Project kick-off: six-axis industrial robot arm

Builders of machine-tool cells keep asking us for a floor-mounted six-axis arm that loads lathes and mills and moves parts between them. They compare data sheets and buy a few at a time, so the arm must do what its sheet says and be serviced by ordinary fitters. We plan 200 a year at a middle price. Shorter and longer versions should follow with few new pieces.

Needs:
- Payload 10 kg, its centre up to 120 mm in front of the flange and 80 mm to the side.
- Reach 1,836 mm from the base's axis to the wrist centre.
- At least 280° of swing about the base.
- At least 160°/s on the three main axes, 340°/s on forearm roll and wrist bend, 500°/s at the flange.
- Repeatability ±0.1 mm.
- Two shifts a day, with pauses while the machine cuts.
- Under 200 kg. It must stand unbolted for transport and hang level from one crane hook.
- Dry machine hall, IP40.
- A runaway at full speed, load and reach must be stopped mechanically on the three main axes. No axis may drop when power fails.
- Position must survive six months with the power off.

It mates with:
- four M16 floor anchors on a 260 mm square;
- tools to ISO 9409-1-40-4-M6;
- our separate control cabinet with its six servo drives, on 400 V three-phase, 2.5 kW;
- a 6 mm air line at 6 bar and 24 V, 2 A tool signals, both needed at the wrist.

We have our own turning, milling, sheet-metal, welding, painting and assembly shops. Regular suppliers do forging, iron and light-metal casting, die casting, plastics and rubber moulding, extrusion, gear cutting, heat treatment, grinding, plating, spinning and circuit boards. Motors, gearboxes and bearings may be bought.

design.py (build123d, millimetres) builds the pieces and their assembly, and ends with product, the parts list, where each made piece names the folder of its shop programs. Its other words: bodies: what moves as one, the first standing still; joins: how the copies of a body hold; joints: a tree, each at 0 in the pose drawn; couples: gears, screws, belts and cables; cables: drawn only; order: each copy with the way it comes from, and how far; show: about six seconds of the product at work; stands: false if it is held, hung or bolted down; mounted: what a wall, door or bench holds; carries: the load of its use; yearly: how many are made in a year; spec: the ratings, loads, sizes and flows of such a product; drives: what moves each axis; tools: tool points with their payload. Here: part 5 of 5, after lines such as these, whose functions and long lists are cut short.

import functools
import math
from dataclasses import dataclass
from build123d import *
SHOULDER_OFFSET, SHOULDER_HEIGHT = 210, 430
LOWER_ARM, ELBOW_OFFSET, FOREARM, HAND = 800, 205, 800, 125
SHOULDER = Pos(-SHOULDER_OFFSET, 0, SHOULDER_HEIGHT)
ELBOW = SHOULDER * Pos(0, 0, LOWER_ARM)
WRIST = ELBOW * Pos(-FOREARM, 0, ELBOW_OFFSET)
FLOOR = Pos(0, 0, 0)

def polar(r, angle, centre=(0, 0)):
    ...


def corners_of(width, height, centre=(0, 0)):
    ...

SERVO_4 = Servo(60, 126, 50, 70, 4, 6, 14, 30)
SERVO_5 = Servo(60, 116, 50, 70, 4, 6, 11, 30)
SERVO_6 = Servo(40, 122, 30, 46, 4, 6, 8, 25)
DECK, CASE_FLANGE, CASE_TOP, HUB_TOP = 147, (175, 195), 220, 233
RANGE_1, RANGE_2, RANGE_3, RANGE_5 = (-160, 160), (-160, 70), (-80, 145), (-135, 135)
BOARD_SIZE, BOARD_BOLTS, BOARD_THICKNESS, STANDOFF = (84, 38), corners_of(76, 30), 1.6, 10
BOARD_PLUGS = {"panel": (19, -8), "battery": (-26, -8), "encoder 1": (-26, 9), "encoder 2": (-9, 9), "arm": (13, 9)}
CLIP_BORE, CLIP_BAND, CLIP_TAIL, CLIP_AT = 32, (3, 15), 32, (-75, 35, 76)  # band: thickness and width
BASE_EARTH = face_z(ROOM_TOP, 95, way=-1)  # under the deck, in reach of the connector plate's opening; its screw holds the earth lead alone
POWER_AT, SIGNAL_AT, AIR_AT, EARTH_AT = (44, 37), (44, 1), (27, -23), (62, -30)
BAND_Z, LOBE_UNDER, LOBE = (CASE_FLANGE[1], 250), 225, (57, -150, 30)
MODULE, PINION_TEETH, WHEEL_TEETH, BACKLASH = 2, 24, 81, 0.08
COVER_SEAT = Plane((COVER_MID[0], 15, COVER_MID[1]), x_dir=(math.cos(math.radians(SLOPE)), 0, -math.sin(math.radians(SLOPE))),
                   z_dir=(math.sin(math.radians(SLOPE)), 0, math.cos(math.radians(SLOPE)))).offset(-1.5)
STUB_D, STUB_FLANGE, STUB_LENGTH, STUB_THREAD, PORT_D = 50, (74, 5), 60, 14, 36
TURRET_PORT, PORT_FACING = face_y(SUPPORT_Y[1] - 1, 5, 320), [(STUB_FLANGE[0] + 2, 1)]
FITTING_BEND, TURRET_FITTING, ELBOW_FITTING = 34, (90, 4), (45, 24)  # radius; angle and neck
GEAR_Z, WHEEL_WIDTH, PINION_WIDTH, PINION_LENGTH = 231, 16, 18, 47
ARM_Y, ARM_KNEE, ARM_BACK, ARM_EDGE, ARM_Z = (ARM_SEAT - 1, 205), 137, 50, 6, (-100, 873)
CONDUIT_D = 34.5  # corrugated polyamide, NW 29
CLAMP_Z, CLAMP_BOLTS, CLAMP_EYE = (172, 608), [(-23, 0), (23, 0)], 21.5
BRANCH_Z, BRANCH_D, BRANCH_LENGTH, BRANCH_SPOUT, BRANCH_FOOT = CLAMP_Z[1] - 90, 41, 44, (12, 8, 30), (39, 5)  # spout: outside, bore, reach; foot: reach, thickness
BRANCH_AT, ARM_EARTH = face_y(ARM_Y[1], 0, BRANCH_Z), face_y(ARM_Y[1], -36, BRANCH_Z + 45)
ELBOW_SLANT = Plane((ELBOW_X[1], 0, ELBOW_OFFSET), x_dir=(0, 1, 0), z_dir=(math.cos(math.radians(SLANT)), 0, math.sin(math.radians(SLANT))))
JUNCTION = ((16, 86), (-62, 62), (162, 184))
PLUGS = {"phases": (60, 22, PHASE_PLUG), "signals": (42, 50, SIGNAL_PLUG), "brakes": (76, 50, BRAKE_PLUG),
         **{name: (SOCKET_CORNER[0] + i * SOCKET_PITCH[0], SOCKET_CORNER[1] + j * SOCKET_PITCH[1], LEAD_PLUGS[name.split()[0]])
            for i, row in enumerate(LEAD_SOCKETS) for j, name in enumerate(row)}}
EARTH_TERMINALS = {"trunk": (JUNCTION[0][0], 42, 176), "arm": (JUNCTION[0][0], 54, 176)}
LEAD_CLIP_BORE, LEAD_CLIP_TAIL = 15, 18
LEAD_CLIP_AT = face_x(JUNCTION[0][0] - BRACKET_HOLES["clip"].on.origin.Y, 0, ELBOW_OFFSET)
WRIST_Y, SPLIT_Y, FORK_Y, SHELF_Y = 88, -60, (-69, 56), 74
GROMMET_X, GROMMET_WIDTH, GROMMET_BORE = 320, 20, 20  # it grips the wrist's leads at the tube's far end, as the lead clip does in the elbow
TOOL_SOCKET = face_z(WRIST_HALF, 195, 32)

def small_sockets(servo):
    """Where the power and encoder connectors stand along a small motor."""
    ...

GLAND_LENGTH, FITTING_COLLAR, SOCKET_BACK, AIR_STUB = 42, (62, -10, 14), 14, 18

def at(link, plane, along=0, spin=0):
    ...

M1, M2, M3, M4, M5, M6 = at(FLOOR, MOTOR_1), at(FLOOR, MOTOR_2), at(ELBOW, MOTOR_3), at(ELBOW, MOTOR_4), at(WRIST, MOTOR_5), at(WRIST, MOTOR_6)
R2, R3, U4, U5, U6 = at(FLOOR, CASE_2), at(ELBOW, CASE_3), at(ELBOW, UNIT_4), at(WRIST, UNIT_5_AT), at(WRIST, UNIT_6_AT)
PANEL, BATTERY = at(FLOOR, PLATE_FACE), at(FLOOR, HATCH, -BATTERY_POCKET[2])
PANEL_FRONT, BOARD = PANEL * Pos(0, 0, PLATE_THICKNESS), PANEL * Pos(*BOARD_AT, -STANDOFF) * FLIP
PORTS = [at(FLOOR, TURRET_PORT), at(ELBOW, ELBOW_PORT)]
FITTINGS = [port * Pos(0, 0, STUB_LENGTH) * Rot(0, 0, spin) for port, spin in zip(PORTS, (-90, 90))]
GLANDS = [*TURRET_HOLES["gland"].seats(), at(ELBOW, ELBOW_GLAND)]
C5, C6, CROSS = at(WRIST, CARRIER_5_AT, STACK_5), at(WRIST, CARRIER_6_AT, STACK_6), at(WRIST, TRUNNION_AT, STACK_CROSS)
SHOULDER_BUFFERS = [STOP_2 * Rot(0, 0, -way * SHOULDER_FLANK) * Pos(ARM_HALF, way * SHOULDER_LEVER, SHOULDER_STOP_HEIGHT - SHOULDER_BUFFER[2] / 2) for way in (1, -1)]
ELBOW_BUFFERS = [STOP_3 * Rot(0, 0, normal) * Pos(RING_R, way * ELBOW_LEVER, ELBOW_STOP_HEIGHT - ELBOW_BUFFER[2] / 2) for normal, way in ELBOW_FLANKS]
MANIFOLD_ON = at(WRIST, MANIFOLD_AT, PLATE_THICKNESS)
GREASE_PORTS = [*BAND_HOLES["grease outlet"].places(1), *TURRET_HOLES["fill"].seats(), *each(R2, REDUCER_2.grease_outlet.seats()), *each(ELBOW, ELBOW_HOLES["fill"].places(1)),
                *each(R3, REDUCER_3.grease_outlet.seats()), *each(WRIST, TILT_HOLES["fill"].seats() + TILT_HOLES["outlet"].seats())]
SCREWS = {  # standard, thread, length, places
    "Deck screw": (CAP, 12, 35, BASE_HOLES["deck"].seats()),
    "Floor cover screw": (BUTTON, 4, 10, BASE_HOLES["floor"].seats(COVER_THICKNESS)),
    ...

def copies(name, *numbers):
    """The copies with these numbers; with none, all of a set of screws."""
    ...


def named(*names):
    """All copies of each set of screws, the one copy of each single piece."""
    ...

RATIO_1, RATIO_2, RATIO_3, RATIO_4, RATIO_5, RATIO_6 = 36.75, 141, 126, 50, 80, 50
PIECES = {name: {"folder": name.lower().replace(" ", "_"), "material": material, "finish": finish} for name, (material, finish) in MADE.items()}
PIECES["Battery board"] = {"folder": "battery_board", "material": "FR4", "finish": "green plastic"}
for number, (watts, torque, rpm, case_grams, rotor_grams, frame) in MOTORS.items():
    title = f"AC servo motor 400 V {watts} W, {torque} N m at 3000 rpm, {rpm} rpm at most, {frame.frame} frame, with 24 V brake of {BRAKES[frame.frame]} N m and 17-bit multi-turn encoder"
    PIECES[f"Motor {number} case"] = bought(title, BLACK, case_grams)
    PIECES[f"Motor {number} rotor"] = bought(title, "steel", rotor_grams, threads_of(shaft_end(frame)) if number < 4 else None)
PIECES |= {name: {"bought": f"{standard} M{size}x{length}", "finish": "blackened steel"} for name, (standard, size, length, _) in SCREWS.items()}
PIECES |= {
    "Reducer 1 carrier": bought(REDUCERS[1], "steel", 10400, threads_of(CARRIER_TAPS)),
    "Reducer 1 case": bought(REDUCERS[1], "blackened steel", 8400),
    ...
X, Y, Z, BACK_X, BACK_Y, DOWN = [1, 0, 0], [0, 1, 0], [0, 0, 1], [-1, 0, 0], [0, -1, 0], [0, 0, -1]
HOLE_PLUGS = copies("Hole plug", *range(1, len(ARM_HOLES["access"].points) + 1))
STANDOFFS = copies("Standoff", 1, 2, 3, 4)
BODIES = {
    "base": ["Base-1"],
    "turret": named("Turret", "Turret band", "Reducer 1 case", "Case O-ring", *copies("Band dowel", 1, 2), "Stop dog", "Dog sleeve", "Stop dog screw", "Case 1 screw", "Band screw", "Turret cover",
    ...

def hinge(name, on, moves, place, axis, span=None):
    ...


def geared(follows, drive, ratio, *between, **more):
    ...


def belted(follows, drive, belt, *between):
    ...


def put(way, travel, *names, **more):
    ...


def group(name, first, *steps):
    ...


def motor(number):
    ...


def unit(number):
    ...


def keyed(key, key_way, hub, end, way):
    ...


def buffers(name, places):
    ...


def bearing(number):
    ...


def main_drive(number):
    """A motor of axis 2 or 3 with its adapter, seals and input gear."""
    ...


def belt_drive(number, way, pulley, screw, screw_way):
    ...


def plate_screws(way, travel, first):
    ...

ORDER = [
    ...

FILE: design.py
    put(DOWN, 30, "Floor cover"), put(DOWN, 30, "Floor cover screw"), put(Z, 40, "Stop block"), put(Z, 50, "Stop block screw"),
    group("dog", ["Stop dog"], put(DOWN, 40, "Dog sleeve")), put(DOWN, 60, "@dog"), put(BACK_X, 40, "Stop dog screw"),
    group("adapter 1", ["Motor adapter 1"], put(Z, 30, "Motor seal-1"), put(DOWN, 20, "Face O-ring-1")),
    group("drive 1", motor(1), put(DOWN, 70, "@adapter 1"), put(DOWN, 60, "Pinion"), put(SCREWS["Pinion set screw"][3][0].z_axis.direction, 30, "Pinion set screw"),
          put(DOWN, 20, "Pinion cap")),
    put(Z, 260, "@drive 1"), put(Z, 250, "Motor 1 screw"),
    group("reducer 2", ["Reducer 2 case", "Reducer 2 output"], put(Y, 30, "Oil seal 2"), put(BACK_Y, 40, "Reducer 2 O-ring")),
    put(Y, 130, "@reducer 2"), put(Y, 60, "Case 2 screw"), put(Y, 40, "Shoulder stop"), put(Y, 50, "Shoulder stop screw"), *buffers("Shoulder buffer", SHOULDER_BUFFERS),
    *main_drive(2),
    put(Y, 40, "Shoulder disc"), put(Y, 50, "Disc screw", *copies("Arm dowel", 1, 2)), put(Y, 60, "Lower arm"), put(DOWN, 190, "Shoulder backing plate"), put(Y, 140, "Arm screw"),
    put(BACK_Y, 30, *copies("Stop dowel", 1, 2)), put(BACK_Y, 40, "Elbow stop"), put(BACK_Y, 50, "Elbow stop screw"), *buffers("Elbow buffer", ELBOW_BUFFERS),
    group("reducer 3", ["Reducer 3 case", "Reducer 3 output"], put(Y, 30, "Elbow dowel"), put(Y, 30, "Oil seal 3"), put(BACK_Y, 30, "Reducer 3 O-ring")),
    group("elbow", ["Elbow housing"], put(Y, 70, "@reducer 3"), put(Y, 50, "Case 3 screw")),
    put(BACK_Y, 60, "@elbow"), put(Z, 120, "Elbow backing plate"), put(Y, 140, "Elbow screw"),
    *main_drive(3),
    group("hub", ["Tube hub"], put(BACK_X, 50, "Wear sleeve")),
    group("forearm", ["Forearm tube"], put(X, 20, "Tube dowel-1"), put(BACK_X, 20, "Tube dowel-2"), put(X, 30, "@hub"), put(X, 80, "Tube rear screw"), put(X, 30, "Forearm sleeve"),
          put(X, 110, *unit(4), "Unit 4 wave generator"), put(X, 80, "Hub screw"), put(X, 50, "Hollow pulley"), put(X, 50, "Hollow pulley screw")),
    put(BACK_X, 90, "@forearm"), put(X, 220, "Unit 4 screw"),
    group("nose", ["Nose ring"], put(X, 70, "Oil seal 4")), put(BACK_X, 400, "@nose"), put(BACK_X, 70, "Nose screw"),
    belt_drive(4, BACK_X, "Motor pulley 4", 1, Z), put(X, 200, "Belt 4"), put(X, 200, "@drive 4"), *plate_screws(X, 180, 1),
    put(BACK_X, 100, "Tube grommet"), put(BACK_X, 40, "Wrist box"), put(BACK_X, 220, "Tube front screw"),
    put(BACK_Y, 130, "Front cover"), put(BACK_X, 200, "Front cover screw"), put(BACK_Y, 30, "Bumper"),
    group("manifold", ["Air manifold"], put(DOWN, 20, "Manifold plate"), put(DOWN, 30, "Manifold screw", "Air fitting")),
    put(Z, 40, "@manifold"), put(Z, 30, "Manifold plate screw", "Tool socket"), put(Z, 30, "Tool socket screw"),
    group("tilt body", ["Tilt body"], put(Y, 30, "Oil seal 5")),
    put(BACK_Y, 130, "@tilt body"), put(Y, 80, *unit(5)), put(BACK_Y, 130, "Tilt screw"), put(BACK_Y, 30, "Tilt bearing inner", "Tilt bearing outer"), put(BACK_Y, 30, "Trunnion seal"),
    group("shaft 5", ["Input shaft 5"], put(Y, 30, *bearing(1)), put(Y, 30, *bearing(2))),
    group("input 5", ["Bearing carrier 5"], put(BACK_Y, 50, "@shaft 5"), put(BACK_Y, 30, "Circlip-1"), put(BACK_Y, 30, "Shaft seal-1"), put(Y, 30, "Grease screw"),
          *keyed("Key-1", X, "Unit 5 wave generator", 1, BACK_Y), *keyed("Pulley key-1", X, "Wrist pulley-1", 2, Y)),
    put(Y, 50, "@input 5"), put(Y, 50, "Unit 5 screw"),
    belt_drive(5, Y, "Motor pulley 5", 2, Z), put(Y, 150, "@drive 5"), put(Y, 30, "Belt 5"), *plate_screws(Y, 50, 5),
    belt_drive(6, BACK_Y, "Motor pulley 6", 3, DOWN), group("cheek", ["Wrist cheek"], put(BACK_Y, 150, "@drive 6"), *plate_screws(BACK_Y, 50, 9)),
    put(BACK_Y, 30, *copies("Cheek dowel", 1, 2)), put(BACK_Y, 130, "@cheek"), put(BACK_Y, 50, "Cheek screw"),
    group("cross shaft", ["Cross shaft"], put(BACK_Y, 70, *bearing(5)), put(BACK_Y, 70, "Bearing spacer"), put(BACK_Y, 30, *bearing(6))),
    group("trunnion", ["Trunnion"], put(Y, 90, "@cross shaft"), put(Y, 40, "Circlip-3"), put(Y, 40, "Shaft seal-2"), put(Y, 30, "Gear shim-2"),
          *keyed("Mitre key-2", X, "Mitre gear-2", 5, Y), *keyed("Pulley key-2", X, "Wrist pulley-2", 6, BACK_Y)),
    put(BACK_Y, 100, "@trunnion"), put(BACK_Y, 40, "Trunnion screw"), put(BACK_Y, 30, "Belt 6"),
    group("shaft 6", ["Input shaft 6"], put(X, 40, *bearing(3)), put(X, 40, *bearing(4))),
    group("input 6", ["Bearing carrier 6"], put(BACK_X, 70, "@shaft 6"), put(BACK_X, 40, "Circlip-2"), *keyed("Key-2", Z, "Unit 6 wave generator", 3, BACK_X),
          put(X, 30, "Gear shim-1"), *keyed("Mitre key-1", Z, "Mitre gear-1", 4, X)),
    put(BACK_X, 100, "@input 6"), put(BACK_X, 60, *unit(6)), put(BACK_X, 70, "Unit 6 screw"),
    put(BACK_X, 30, "Flange adapter"), put(BACK_X, 30, "Output 6 screw"), put(BACK_X, 50, "Flange housing"), put(BACK_X, 60, "Housing screw"), put(BACK_X, 30, "Oil seal 6"),
    put(BACK_X, 30, "Tool flange"), put(BACK_X, 30, "Flange screw"),
    put(BACK_Y, 50, "Wrist cover-1"), put(BACK_Y, 60, *copies("Wrist cover screw", 1, 2, 3, 4)),
    put(Y, 50, "Wrist cover-2"), put(Y, 60, *copies("Wrist cover screw", 5, 6, 7, 8)),
    group("junction", ["Junction block"], put(BACK_X, 30, "Harness bracket-2"), put(BACK_X, 40, *copies("Bracket screw", 3, 4)), put(Z, 30, "Lead clip"), put(Z, 30, "Clip screw-2")),
    put(X, 120, "@junction"), put(Y, 50, "Junction screw"), put(BACK_Y, 30, *copies("Cable gland", 1, 2, 3)),
    put(Y, 70, *copies("Conduit stub", 1, 2)), put(Y, 80, "Turret stub screw", "Elbow stub screw"), put(Y, 80, *copies("Stub liner", 1, 2)), put(Y, 30, "Turret fitting", "Elbow fitting"),
    *[put(port.z_axis.direction, 140, f"Grease plug-{k}") for k, port in enumerate(GREASE_PORTS, 1)],
    put(Y, 30, *copies("Conduit clamp", 1, 2), *HOLE_PLUGS, "Earth washer", "Conduit branch"), put(Y, 30, *copies("Conduit clamp cap", 1, 2)),
    put(Y, 50, "Clamp screw", "Arm earth screw", "Branch screw"),
    put(Z, 30, "Arm cap-1"), put(DOWN, 30, "Arm cap-2"), put(Y, 30, "Cap screw"),
    put(X, 100, "Elbow cover"), put(X, 30, *copies("Elbow cover screw", *range(1, 7))), put(ELBOW_SLANT.z_dir, 30, *copies("Elbow cover screw", 7, 8, 9)),
    put(COVER_SEAT.z_dir, 30, "Turret cover"), put(COVER_SEAT.z_dir, 30, "Turret cover screw"),
    put(X, 200, "Harness clip"), put(X, 200, "Clip screw-1"),
    put(BACK_Y, 40, "Battery holder"), put(BACK_Y, 40, "Holder screw"), put(BACK_Y, 40, "Cell-1"), put(BACK_Y, 30, "Battery cover"), put(BACK_Y, 30, "Battery cover screw"),
    group("panel", ["Connector plate"], put(BACK_X, 20, *STANDOFFS), put(X, 30, "Power socket", "Signal socket", "Air inlet", "Earth screw", "Warning sign"), put(X, 80, "Panel socket screw"),
          put(BACK_X, 30, "Air inlet nut", "Earth nut"), put(BACK_X, 20, "Battery board"), put(BACK_X, 20, "Board screw")),
    put(X, 40, "@panel"), put(X, 30, "Panel screw"),
]
PRESSED = [
    ("Oil seal 1", "Base"), ("Oil seal 2", "Reducer 2 case"), ("Oil seal 3", "Reducer 3 case"), ("Oil seal 4", "Nose ring"), ("Oil seal 5", "Tilt body"), ("Oil seal 6", "Flange housing"),
    ("Sleeve seal", "Turret"), ("Trunnion seal", "Tilt body"), *[(f"Motor seal-{k}", f"Motor adapter {k}") for k in (1, 2, 3)],
    ("Shaft seal-1", "Bearing carrier 5"), ("Shaft seal-2", "Trunnion"), ("Base sleeve", "Base"), ("Wear sleeve", "Tube hub"),
    ("Centre bearing inner", "Centre gear"), ("Tilt bearing outer", "Tilt body"), ("Pinion cap", "Pinion"), ("Tube grommet", "Forearm tube"),
    *[(f"Wrist bearing inner-{k}", shaft) for shaft, rings in (("Input shaft 5", (1, 2)), ("Input shaft 6", (3, 4)), ("Cross shaft", (5,))) for k in rings],
    ("Deck dowel", "Reducer 1 carrier"), ("Shear pin", "Base"), ("Elbow dowel", "Reducer 3 output"),
    *[(f"{dowel} dowel-{k}", host) for k in (1, 2)
      for dowel, host in (("Band", "Turret"), ("Arm", "Shoulder disc"), ("Stop", "Lower arm"), ("Tube", "Forearm tube"), ("Cheek", "Wrist box"))],
]


def placed(runs, radius):
    return [(body, (frame * Pos(*corner[:3])).position, (*corner, radius)[3]) for body, frame, *rest in runs for corner in rest]


def abreast(runs, *place):
    """A lead's runs beside those of its bundle's middle, from its place in the bundle at the start."""
    corners, aside, out = placed(runs, BUNDLE_BEND), Vector(*place), []
    ways = [(b[1] - a[1]).normalized() for a, b in zip(corners, corners[1:])]
    for (body, point, radius), before, after in zip(corners[1:], ways, ways[1:]):
        lag, inward = aside.dot(after) / (1 + before.dot(after)), (after - before * before.dot(after)).normalized()
        out.append((body, FLOOR, (*(point + aside - before * lag), radius - aside.dot(inward))))
        aside -= (before + after) * lag
    return out


def cable(d, finish, *runs):
    """Each run is a body, a frame and corners in that frame. A corner is rounded by 3.3 diameters, or by its fourth number."""
    corners = placed(runs, 3.3 * d)
    ways = [(b[1] - a[1]).normalized() for a, b in zip(corners, corners[1:])]
    through = [(*corners[0][:2], ways[0])]
    for (body, point, radius), before, after in zip(corners[1:], ways, ways[1:]):
        setback = radius * math.tan(math.radians(before.get_angle(after) / 2))
        through += [(body, point - before * setback, before), (body, point + after * setback, after)]
    through.append((*corners[-1][:2], ways[-1]))
    return {"d": d, "finish": finish, "through": [[body, [round(v, 2) for v in point], [round(v, 4) for v in way]] for body, point, way in through]}


def from_board(plug, depth, aside=0):
    u, v = BOARD_PLUGS[plug]
    return "base", BOARD, (u + aside, v, BOARD_THICKNESS), (u + aside, v, depth)


def from_power_socket(y, z, depth):
    return "base", PANEL_FRONT * Pos(*POWER_AT), (y, z, -SOCKET_BACK), (y, z, -depth)


def through_axis_1(d, angle):
    """Round the base, through the clip and the free loop, and up into the sleeve; the leads lie round the power trunk."""
    return abreast(BASE_LOOP, *polar((TRUNK_D + d) / 2 * (d != TRUNK_D), angle))[::-1]


def through_conduit(name, y):
    """From the turret to the elbow, and into it as far as y."""
    runs = abreast(ARM_WAY, *LANES[name])
    x, _, z, _ = runs[-1][2]
    return *runs, ("elbow", FLOOR, (x, y, z))


def from_branch(name, y):
    runs = through_conduit(name, y)[-len(ELBOW_SPAN) - 2:]
    return ("lower arm", FLOOR, (*runs[0][2][:2], SHOULDER_HEIGHT + BRANCH_Z)), *runs


def from_junction(name, height, *corners, aside=(0, 0)):
    """Up out of a plug, aside of its middle, and on by these corners."""
    x, y, size = PLUGS[name]
    return "elbow", ELBOW, *[(x + aside[0], y + aside[1], z) for z in (JUNCTION[2][1] + size[2], height)], *corners


def to_junction(*way):
    body, frame, *corners = from_junction(*way)
    return body, frame, *corners[::-1]


def at_breakout(y, z):
    return BREAKOUT[0], BREAKOUT[1] + y, BREAKOUT[2] + z


def along_axis_4(angle):
    """Through the sleeve and the coil in the tube, which take the twist, and out of the grommet."""
    y, z = polar(7, angle)
    return ("elbow", ELBOW, (-70, y, ELBOW_OFFSET + z)), *abreast(TUBE_COIL, 0, y, z)[::-1], ("forearm", WRIST, (GROMMET_X - 16, y, z))


def to_wrist(name, angle):
    """From a plug through the lead clip, where the five leads close up, and along axis 4."""
    place, behind, *way = WRIST_LEADS[name]
    y, z = polar(LEAD_CLIP_BORE / 2 - 3, place, (0, ELBOW_OFFSET))
    return from_junction(name, *way, (behind, y, z), (LEAD_CLIP_AT.origin.X - CLIP_BAND[1], y, z)), *along_axis_4(angle)


TRUNK_D, BUNDLE_BEND, CONDUIT_BEND, LOOP_Y, LOOP_Z = 14, 43, 90, 88, 32
BASE_LOOP = [("base", FLOOR, (0, 0, DECK), (0, 0, LOOP_Z), (0, -LOOP_Y, LOOP_Z), (CLIP_AT[0], -LOOP_Y, CLIP_AT[2]), (CLIP_AT[0], LOOP_Y, CLIP_AT[2]), (15, LOOP_Y, CLIP_AT[2]), (90, 40, CLIP_AT[2]))]
EYE = ARM_Y[1] + CLAMP_EYE
TURRET_KNEE = Pos(TURRET_PORT.origin) * Pos(0, STUB_LENGTH + TURRET_FITTING[1] + FITTING_BEND, 0)
ELBOW_MOUTH = FITTING_BEND * math.tan(math.radians(ELBOW_FITTING[0] / 2))
ELBOW_KNEE = FITTINGS[1] * Pos(0, 0, ELBOW_FITTING[1] + ELBOW_MOUTH) * Rot(0, ELBOW_FITTING[0], 0)
# The conduit, which may bend to two diameters, bows out at the shoulder with the length that the arm takes when it leans right forward or right back.
SHOULDER_SPAN = [("turret", TURRET_KNEE, (0, 0, 106, CONDUIT_BEND), (13, 135, 182, CONDUIT_BEND)), ("lower arm", SHOULDER, (58, 344, 21, CONDUIT_BEND), (0, EYE, 95, CONDUIT_BEND))]
ELBOW_SPAN = [("lower arm", SHOULDER, (0, EYE, CLAMP_Z[1] + 70, CONDUIT_BEND)), ("elbow", ELBOW_KNEE, (0, 0, 78, CONDUIT_BEND))]
ARM_WAY = [("turret", FLOOR, (TURRET_PORT.origin.X, 0, DECK), (TURRET_PORT.origin.X, 0, TURRET_PORT.origin.Z)), ("turret", TURRET_KNEE, (0, 0, 0)),
           *SHOULDER_SPAN, *ELBOW_SPAN, ("elbow", ELBOW_KNEE, (0, 0, 0, 49)), ("elbow", PORTS[1], (0, 0, 0))]
LANES = {"power": (-5, 3.5), "signal": (6.5, -1), "air": (4, 8), "earth": (9, 6.5)}  # places in the conduit
# The wrist's leads and hose lie in the tube as an open coil in a braided sleeve, so that 0.6 m of them are free between lead clip and grommet
COIL_R, COIL_STEP, COIL_TURN, COIL_CORNERS, COIL_RUN_IN, COIL_BEND = 30, 18, 60, 13, 40, 26
COIL_START = GROMMET_X + GROMMET_WIDTH + 10
COIL_END = COIL_START + 2 * COIL_RUN_IN + (COIL_CORNERS - 1) * COIL_STEP
TUBE_COIL = [("forearm", WRIST, (GROMMET_X, 0, 0), (COIL_START, 0, 0, COIL_BEND),
              *[(COIL_START + COIL_RUN_IN + k * COIL_STEP, *polar(COIL_R, k * COIL_TURN), COIL_BEND) for k in range(COIL_CORNERS)],
              (COIL_END, 0, 0, COIL_BEND), (FOREARM, 0, 0))]
WRIST_LEADS = {  # place in the clip, first corner behind it, height over the plug, corner between
    "tool": (96, 6, 218, (23, -11, 228)),
    "motor 6": (168, 9, 219, (35, -8, 232)),
    "encoder 6": (240, 9, 222, (50, 1, 227)),
    "encoder 5": (312, 17, 224, (54, 2, 222)),
    "motor 5": (24, 6, 214, (33, -3, 235)),
}
BREAKOUT = (16, 22, 220)  # the power trunk's jacket ends here
POWER, SIGNAL, HOSE = "black rubber", "#303030 rubber", "black plastic"
# Supply rails, all from the controller's cabinet except the last:
#   motor phases: six servo drives, 400 V three-phase, peaks of 10, 12.6, 7, 4.2, 2.4 and 1.4 A for axes 1 to 6, through the power socket (13 A a pole)
#   brakes: 24 V, 3.3 A in all, one relay output an axis, through the power socket; they close without current
#   encoders: 5 V, 0.9 A, from the drives, through the signal socket and the battery board
#   tool: 24 V, 2 A, with one input and one output, through the signal socket and the battery board; air at 6 bar through the air inlet
#   encoder backup: 3.6 V, 0.3 mA, from the cell (a year with the cabinet off), through the board's fuse and diode
# Motors 1 and 2 and their brakes: drives 1 and 2, by a cable each from the power socket. Their encoders: a cable each from the board.
# Motors 3 to 6 and their brakes: drives 3 to 6, by the power trunk to the junction block, then a cable each. Their encoders and the tool socket:
# the signal trunk, then a cable each. Every motor cable has an earth core, which earths that motor's link; the lower arm has a lead of its own.
# The power trunk's 18 cores end in the phase plug (twelve), the brake plug (five) and an earth terminal; no plug of a trunk holds both 400 V and 24 V.
# All leads are robot cable for 360 degrees of twist a metre. The stop button is on the cabinet and the pendant: it opens the drives' contactor
# and the brake relays. The cabinet fuses each rail, and watches the gate of the robot's fence.
CABLES = [
    cable(3, "green rubber", from_power_socket(11.5, 3, 40), ("base", PANEL_FRONT * Pos(*EARTH_AT), (0, 0, -40), (0, 0, -10))),  # earth
    cable(3, "green rubber", ("base", PANEL * Pos(*EARTH_AT), (0, -4, -2.5), (0, -18, -2.5)), ("base", FLOOR, (135, 15, 35), (115, -10, 70)),
          ("base", at(FLOOR, BASE_EARTH), (0, 22, 2), (0, 4, 2))),  # earth of the base
    cable(9, SIGNAL, from_board("panel", 45), ("base", PANEL_FRONT * Pos(*SIGNAL_AT), (0, 0, -58, 28), (0, 0, -SOCKET_BACK))),  # panel to board
    *[cable(1.6, colour, from_board("battery", 70, x), ("base", BATTERY, (30, x, -22), (0, x, -15), (0, x, 0)))
      for x, colour in ((-1.25, "red rubber"), (1.25, POWER))],  # battery leads
    # Axis 1
    cable(8, POWER, from_power_socket(-9, -9, 34), *through_axis_1(8, 195), ("turret", FLOOR, (-11, -3, 346)),
          ("turret", GLANDS[1], (0, 4, -35), (0, 4, 110, 40)),
          ("turret", FLOOR, (-35, -178, 314, 70), (64, -174, 305, 30), (66, -114, 316, 26), (63, -105, 348))),
    cable(6, SIGNAL, from_board("encoder 1", 60), *through_axis_1(6, 150), ("turret", FLOOR, (-9, 5, 336)),
          ("turret", GLANDS[1], (0, -4, -29), (0, -4, 85, 40)),
          ("turret", FLOOR, (-30, -176, 346, 60), (52, -177, 385, 35), (69, -135, 420, 40), (67, -126, 474), (45, -112, 481))),
    # Axis 2
    cable(8, POWER, from_power_socket(-9, 0, 40), *through_axis_1(8, 240), ("turret", FLOOR, (-5.5, -9.5, 366)),
          ("turret", GLANDS[0], (0, -4, -35), (0, -4, 84)),
          ("turret", FLOOR, (-122, -152, 406), (-150, -152, 366), (-191, -152, 366))),
    cable(6, SIGNAL, from_board("encoder 2", 70), *through_axis_1(6, 280), ("turret", FLOOR, (2, -10, 372)),
          ("turret", GLANDS[0], (0, 4, -27), (0, 4, 85, 80)),
          ("turret", FLOOR, (-98, -172, 418, 120), (-134, -266, 403, 45), (-191, -272, 392))),
    # The conduit runs uncut from fitting to fitting, through the whole length of both clamps
    cable(CONDUIT_D, "dark grey plastic", ("turret", TURRET_KNEE, (0, 0, FITTING_BEND)), *SHOULDER_SPAN, *ELBOW_SPAN, ("elbow", ELBOW_KNEE, (0, 0, ELBOW_MOUTH))),
    # In it lie the power trunk, the signal trunk, the air hose, which runs uncut from base to wrist, and the lower arm's earth lead
    cable(TRUNK_D, POWER, from_power_socket(3, -6, 34), *through_axis_1(TRUNK_D, 0), *through_conduit("power", BREAKOUT[1]), ("elbow", ELBOW, BREAKOUT)),
    cable(9, SIGNAL, from_board("arm", 80), *through_axis_1(9, 15), *through_conduit("signal", 64), to_junction("signals", 252)),
    cable(6, HOSE, ("base", PANEL_FRONT * Pos(*AIR_AT), (0, 0, -AIR_STUB), (0, 0, -40)), *through_axis_1(6, 65), *through_conduit("air", 3.5),
          *along_axis_4(60), ("forearm", WRIST, (294, 3, 42, 18)), ("forearm", MANIFOLD_ON, (0, 0, -36, 18), (0, 0, -16))),
    cable(3, "green rubber", ("lower arm", at(SHOULDER, ARM_EARTH), (0, 4, 2)), ("lower arm", SHOULDER, (-44, EYE, BRANCH_Z)), *from_branch("earth", 56),
          ("elbow", ELBOW, (-50, *EARTH_TERMINALS["arm"][1:]), EARTH_TERMINALS["arm"])),

    # The power trunk's cores: three phases for each of four motors, the brakes' five, and earth
    *[cable(4.5, POWER, from_junction("phases", 241 + 3 * i, at_breakout(2.5 * j, 2.5 * i), aside=(9 * i, 2.5 * j))) for i, j in corners_of(2, 2)],
    cable(4, POWER, from_junction("brakes", 220, (42, 39, 220), at_breakout(5, 0))),
    cable(3, "green rubber", ("elbow", ELBOW, at_breakout(0, -5), (28, 24, 217), (27, 38, 209), (6, 44, 193), (5, *EARTH_TERMINALS["trunk"][1:]), EARTH_TERMINALS["trunk"])),
    # Axis 3
    cable(8, POWER, from_junction("motor 3", 237, (-31, -27, 227)), ("elbow", GLANDS[2], (-4, 0, -29), (-4, 0, 92)),
          ("elbow", ELBOW, (112, -42, 5, 40), (72, -14, -54), (8, -12, -63), (8, -44, -63))),
    cable(6, SIGNAL, from_junction("encoder 3", 221, (14, -58, 242)), ("elbow", GLANDS[2], (4, 0, -31), (4, 0, 66)),
          ("elbow", ELBOW, (118, -143, 85, 80), (115, -152, -45, 35), (19, -162, -38))),
    # Axis 4
    cable(6, POWER, from_junction("motor 4", 239, (-18, -40, 214)), ("elbow", M4, *[(35, y, small_sockets(SERVO_4)[0]) for y in (27, 8)])),
    cable(5, SIGNAL, from_junction("encoder 4", 230, (6, -34, 219), (5, -33, 162)), ("elbow", M4, *[(35, y, small_sockets(SERVO_4)[1]) for y in (19, 8)])),
    # Axes 5 and 6 and the tool's signals; a loop lets motor 6 be plugged in outside the box
    *[cable(d, finish, *to_wrist(name, angle), ("forearm", WRIST, (295, lane, -46), (205, SHELF_Y - z, -46), (205, SHELF_Y - z, 35)), ("forearm", M5, (35, 8, z)))
      for name, d, finish, angle, lane, z in zip(("motor 5", "encoder 5"), (6, 5), (POWER, SIGNAL), (0, -60), (11, 3.5), small_sockets(SERVO_5))],
    *[cable(d, finish, *to_wrist(name, angle),
            ("forearm", WRIST, (295, lane, -46), (223, z - SHELF_Y, -46), (223, z - SHELF_Y, 30), (183, z - SHELF_Y, 30), (183, z - SHELF_Y, -25)), ("forearm", M6, (25, -8, z)))
      for name, d, finish, angle, lane, z in zip(("motor 6", "encoder 6"), (6, 5), (POWER, SIGNAL), (180, 240), (-11, -3.5), small_sockets(SERVO_6))],
    cable(4, SIGNAL, *to_wrist("tool", 120), ("forearm", WRIST, (294, -5, 42), (235, -5, 44)), ("forearm", at(WRIST, TOOL_SOCKET), (0, 0, -32), (0, 0, -SOCKET_BACK))),
]

product = {
    "name": "Six-axis industrial robot arm",
    "yearly": 200,
    "pieces": PIECES,
    "bodies": BODIES,
    # The studs are welded on before the connector plate is painted.
    "joins": [[*named(*pair), "press"] for pair in PRESSED] + [[plug, "Lower arm-1", "snap"] for plug in HOLE_PLUGS] + [[stud, "Connector plate-1", "weld"] for stud in STANDOFFS]
             + [[f"{joint} buffer-{k}", f"{joint} stop-1", "glue"] for joint in ("Shoulder", "Elbow") for k in (1, 2)] + [["Dog sleeve-1", "Stop dog-1", "glue"], ["Warning sign-1", "Connector plate-1", "glue"]],
    "joints": [  # the ranges are the controller's; axes 1, 2, 3 and 5 meet their buffers 1.5 to 3 degrees further on
        hinge("axis 1", "base", "turret", Pos(0, 0, BAND_Z[0]), Z, RANGE_1),
        hinge("axis 2", "turret", "lower arm", SHOULDER, Y, RANGE_2),
        hinge("axis 3", "lower arm", "elbow", ELBOW, Y, RANGE_3),
        hinge("axis 4", "elbow", "forearm", U4, BACK_X, (-195, 195)),
        hinge("axis 5", "forearm", "tilt body", WRIST, Y, RANGE_5),
        hinge("axis 6", "tilt body", "flange", U6, BACK_X, (-360, 360)),
        hinge("centre gear", "turret", "centre gear", Pos(0, 0, GEAR_Z), Z),
        hinge("rotor 1", "turret", "rotor 1", M1, Z),
        hinge("rotor 2", "turret", "rotor 2", M2, Y),
        hinge("rotor 3", "elbow", "rotor 3", M3, Y),
        hinge("wave 4", "elbow", "wave 4", U4, BACK_X),
        hinge("rotor 4", "elbow", "rotor 4", M4, BACK_X),
        hinge("wave 5", "forearm", "wave 5", C5, Y),
        hinge("rotor 5", "forearm", "rotor 5", M5, Y),
        hinge("wave 6", "tilt body", "wave 6", C6, BACK_X),
        hinge("cross shaft", "tilt body", "cross shaft", CROSS, BACK_Y),  # counted from the tilt body; its bearings are in the forearm's trunnion
        hinge("rotor 6", "forearm", "rotor 6", M6, BACK_Y),
    ],
    "couples": [
        geared("centre gear", "axis 1", -RATIO_1, "Reducer 1 input", "Reducer 1 carrier", unit=True),
        geared("rotor 1", "centre gear", -WHEEL_TEETH / PINION_TEETH, "Pinion", "Centre gear"),
        geared("rotor 2", "axis 2", RATIO_2, "Reducer 2 input gear", "Reducer 2 output", unit=True),
        geared("rotor 3", "axis 3", -RATIO_3, "Reducer 3 input gear", "Reducer 3 output", unit=True),
        geared("wave 4", "axis 4", -RATIO_4, "Unit 4 wave generator", "Unit 4 flexspline", unit=True),
        belted("rotor 4", "wave 4", "Belt 4", "Motor pulley 4", "Hollow pulley"),
        geared("wave 5", "axis 5", -RATIO_5, "Unit 5 wave generator", "Unit 5 flexspline", unit=True),
        belted("rotor 5", "wave 5", "Belt 5", "Motor pulley 5", "Wrist pulley-1"),
        geared("wave 6", "axis 6", -RATIO_6, "Unit 6 wave generator", "Unit 6 flexspline", unit=True),
        geared("cross shaft", "wave 6", -1, "Mitre gear-2", "Mitre gear-1"),
        belted("rotor 6", "cross shaft", "Belt 6", "Motor pulley 6", "Wrist pulley-2"),  # it also turns by the angle of axis 5
    ],
    # Rated and peak torques are the least of what motor, reducer and the drive's current give, with 80% efficiency in the cycloids.
    # At full reach and load axis 2 takes 0.45 s to come to speed. The bearings of axis 1 then carry 1840 of their 2450 N m, and 2370 if it starts while
    # axis 1 swings at full speed. Both axes at full speed put up to 2330 on them, so the controller eases the ramps as both come near it.
    "drives": [{"joint": f"axis {k}", "by": named(*motor(k)), "rated": rated, "peak": peak, "speed": speed, "brake": True, **({"with": "axis 5"} if k == 6 else {})}
               for k, (rated, peak, speed) in enumerate([(470, 1225, 190), (784, 1960, 180), (320, 710, 190), (39, 98, 380), (34, 74, 380), (11, 33, 600)], 1)],
    "tools": [{"on": "Tool flange-1", "at": list((WRIST * Pos(-HAND, 0, 0)).position), "payload_kg": 10}],
    "carries": [{"on": ["Tool flange-1"], "newtons": 100}],
    "cables": CABLES,
    "order": ORDER,
    "show": [
        {"move": {"axis 1": 70, "axis 2": -45, "axis 3": -15, "axis 4": 0, "axis 5": -30, "axis 6": 0}, "seconds": 1.4},
        {"move": {"axis 2": -15, "axis 3": 5, "axis 5": -80, "axis 6": 180}, "seconds": 0.9},
        {"move": {"axis 1": -95, "axis 2": 10, "axis 3": -10, "axis 4": 180, "axis 5": 60, "axis 6": -180}, "seconds": 1.7},
        {"move": {"axis 2": -35, "axis 3": 25, "axis 5": -10}, "seconds": 0.9},
        {"move": {f"axis {k}": 0 for k in range(1, 7)}, "seconds": 1.3},
    ],
    "stands": False,
    "mounted": ["Base-1"],
    "spec": {
        "grams": 172000,
        "volts": 400, "watts": 2500, "ip": 40,
        "mates": [["Tool flange-1", "PCD 40"], ["Base-1", "holes 260"]],
    },
}
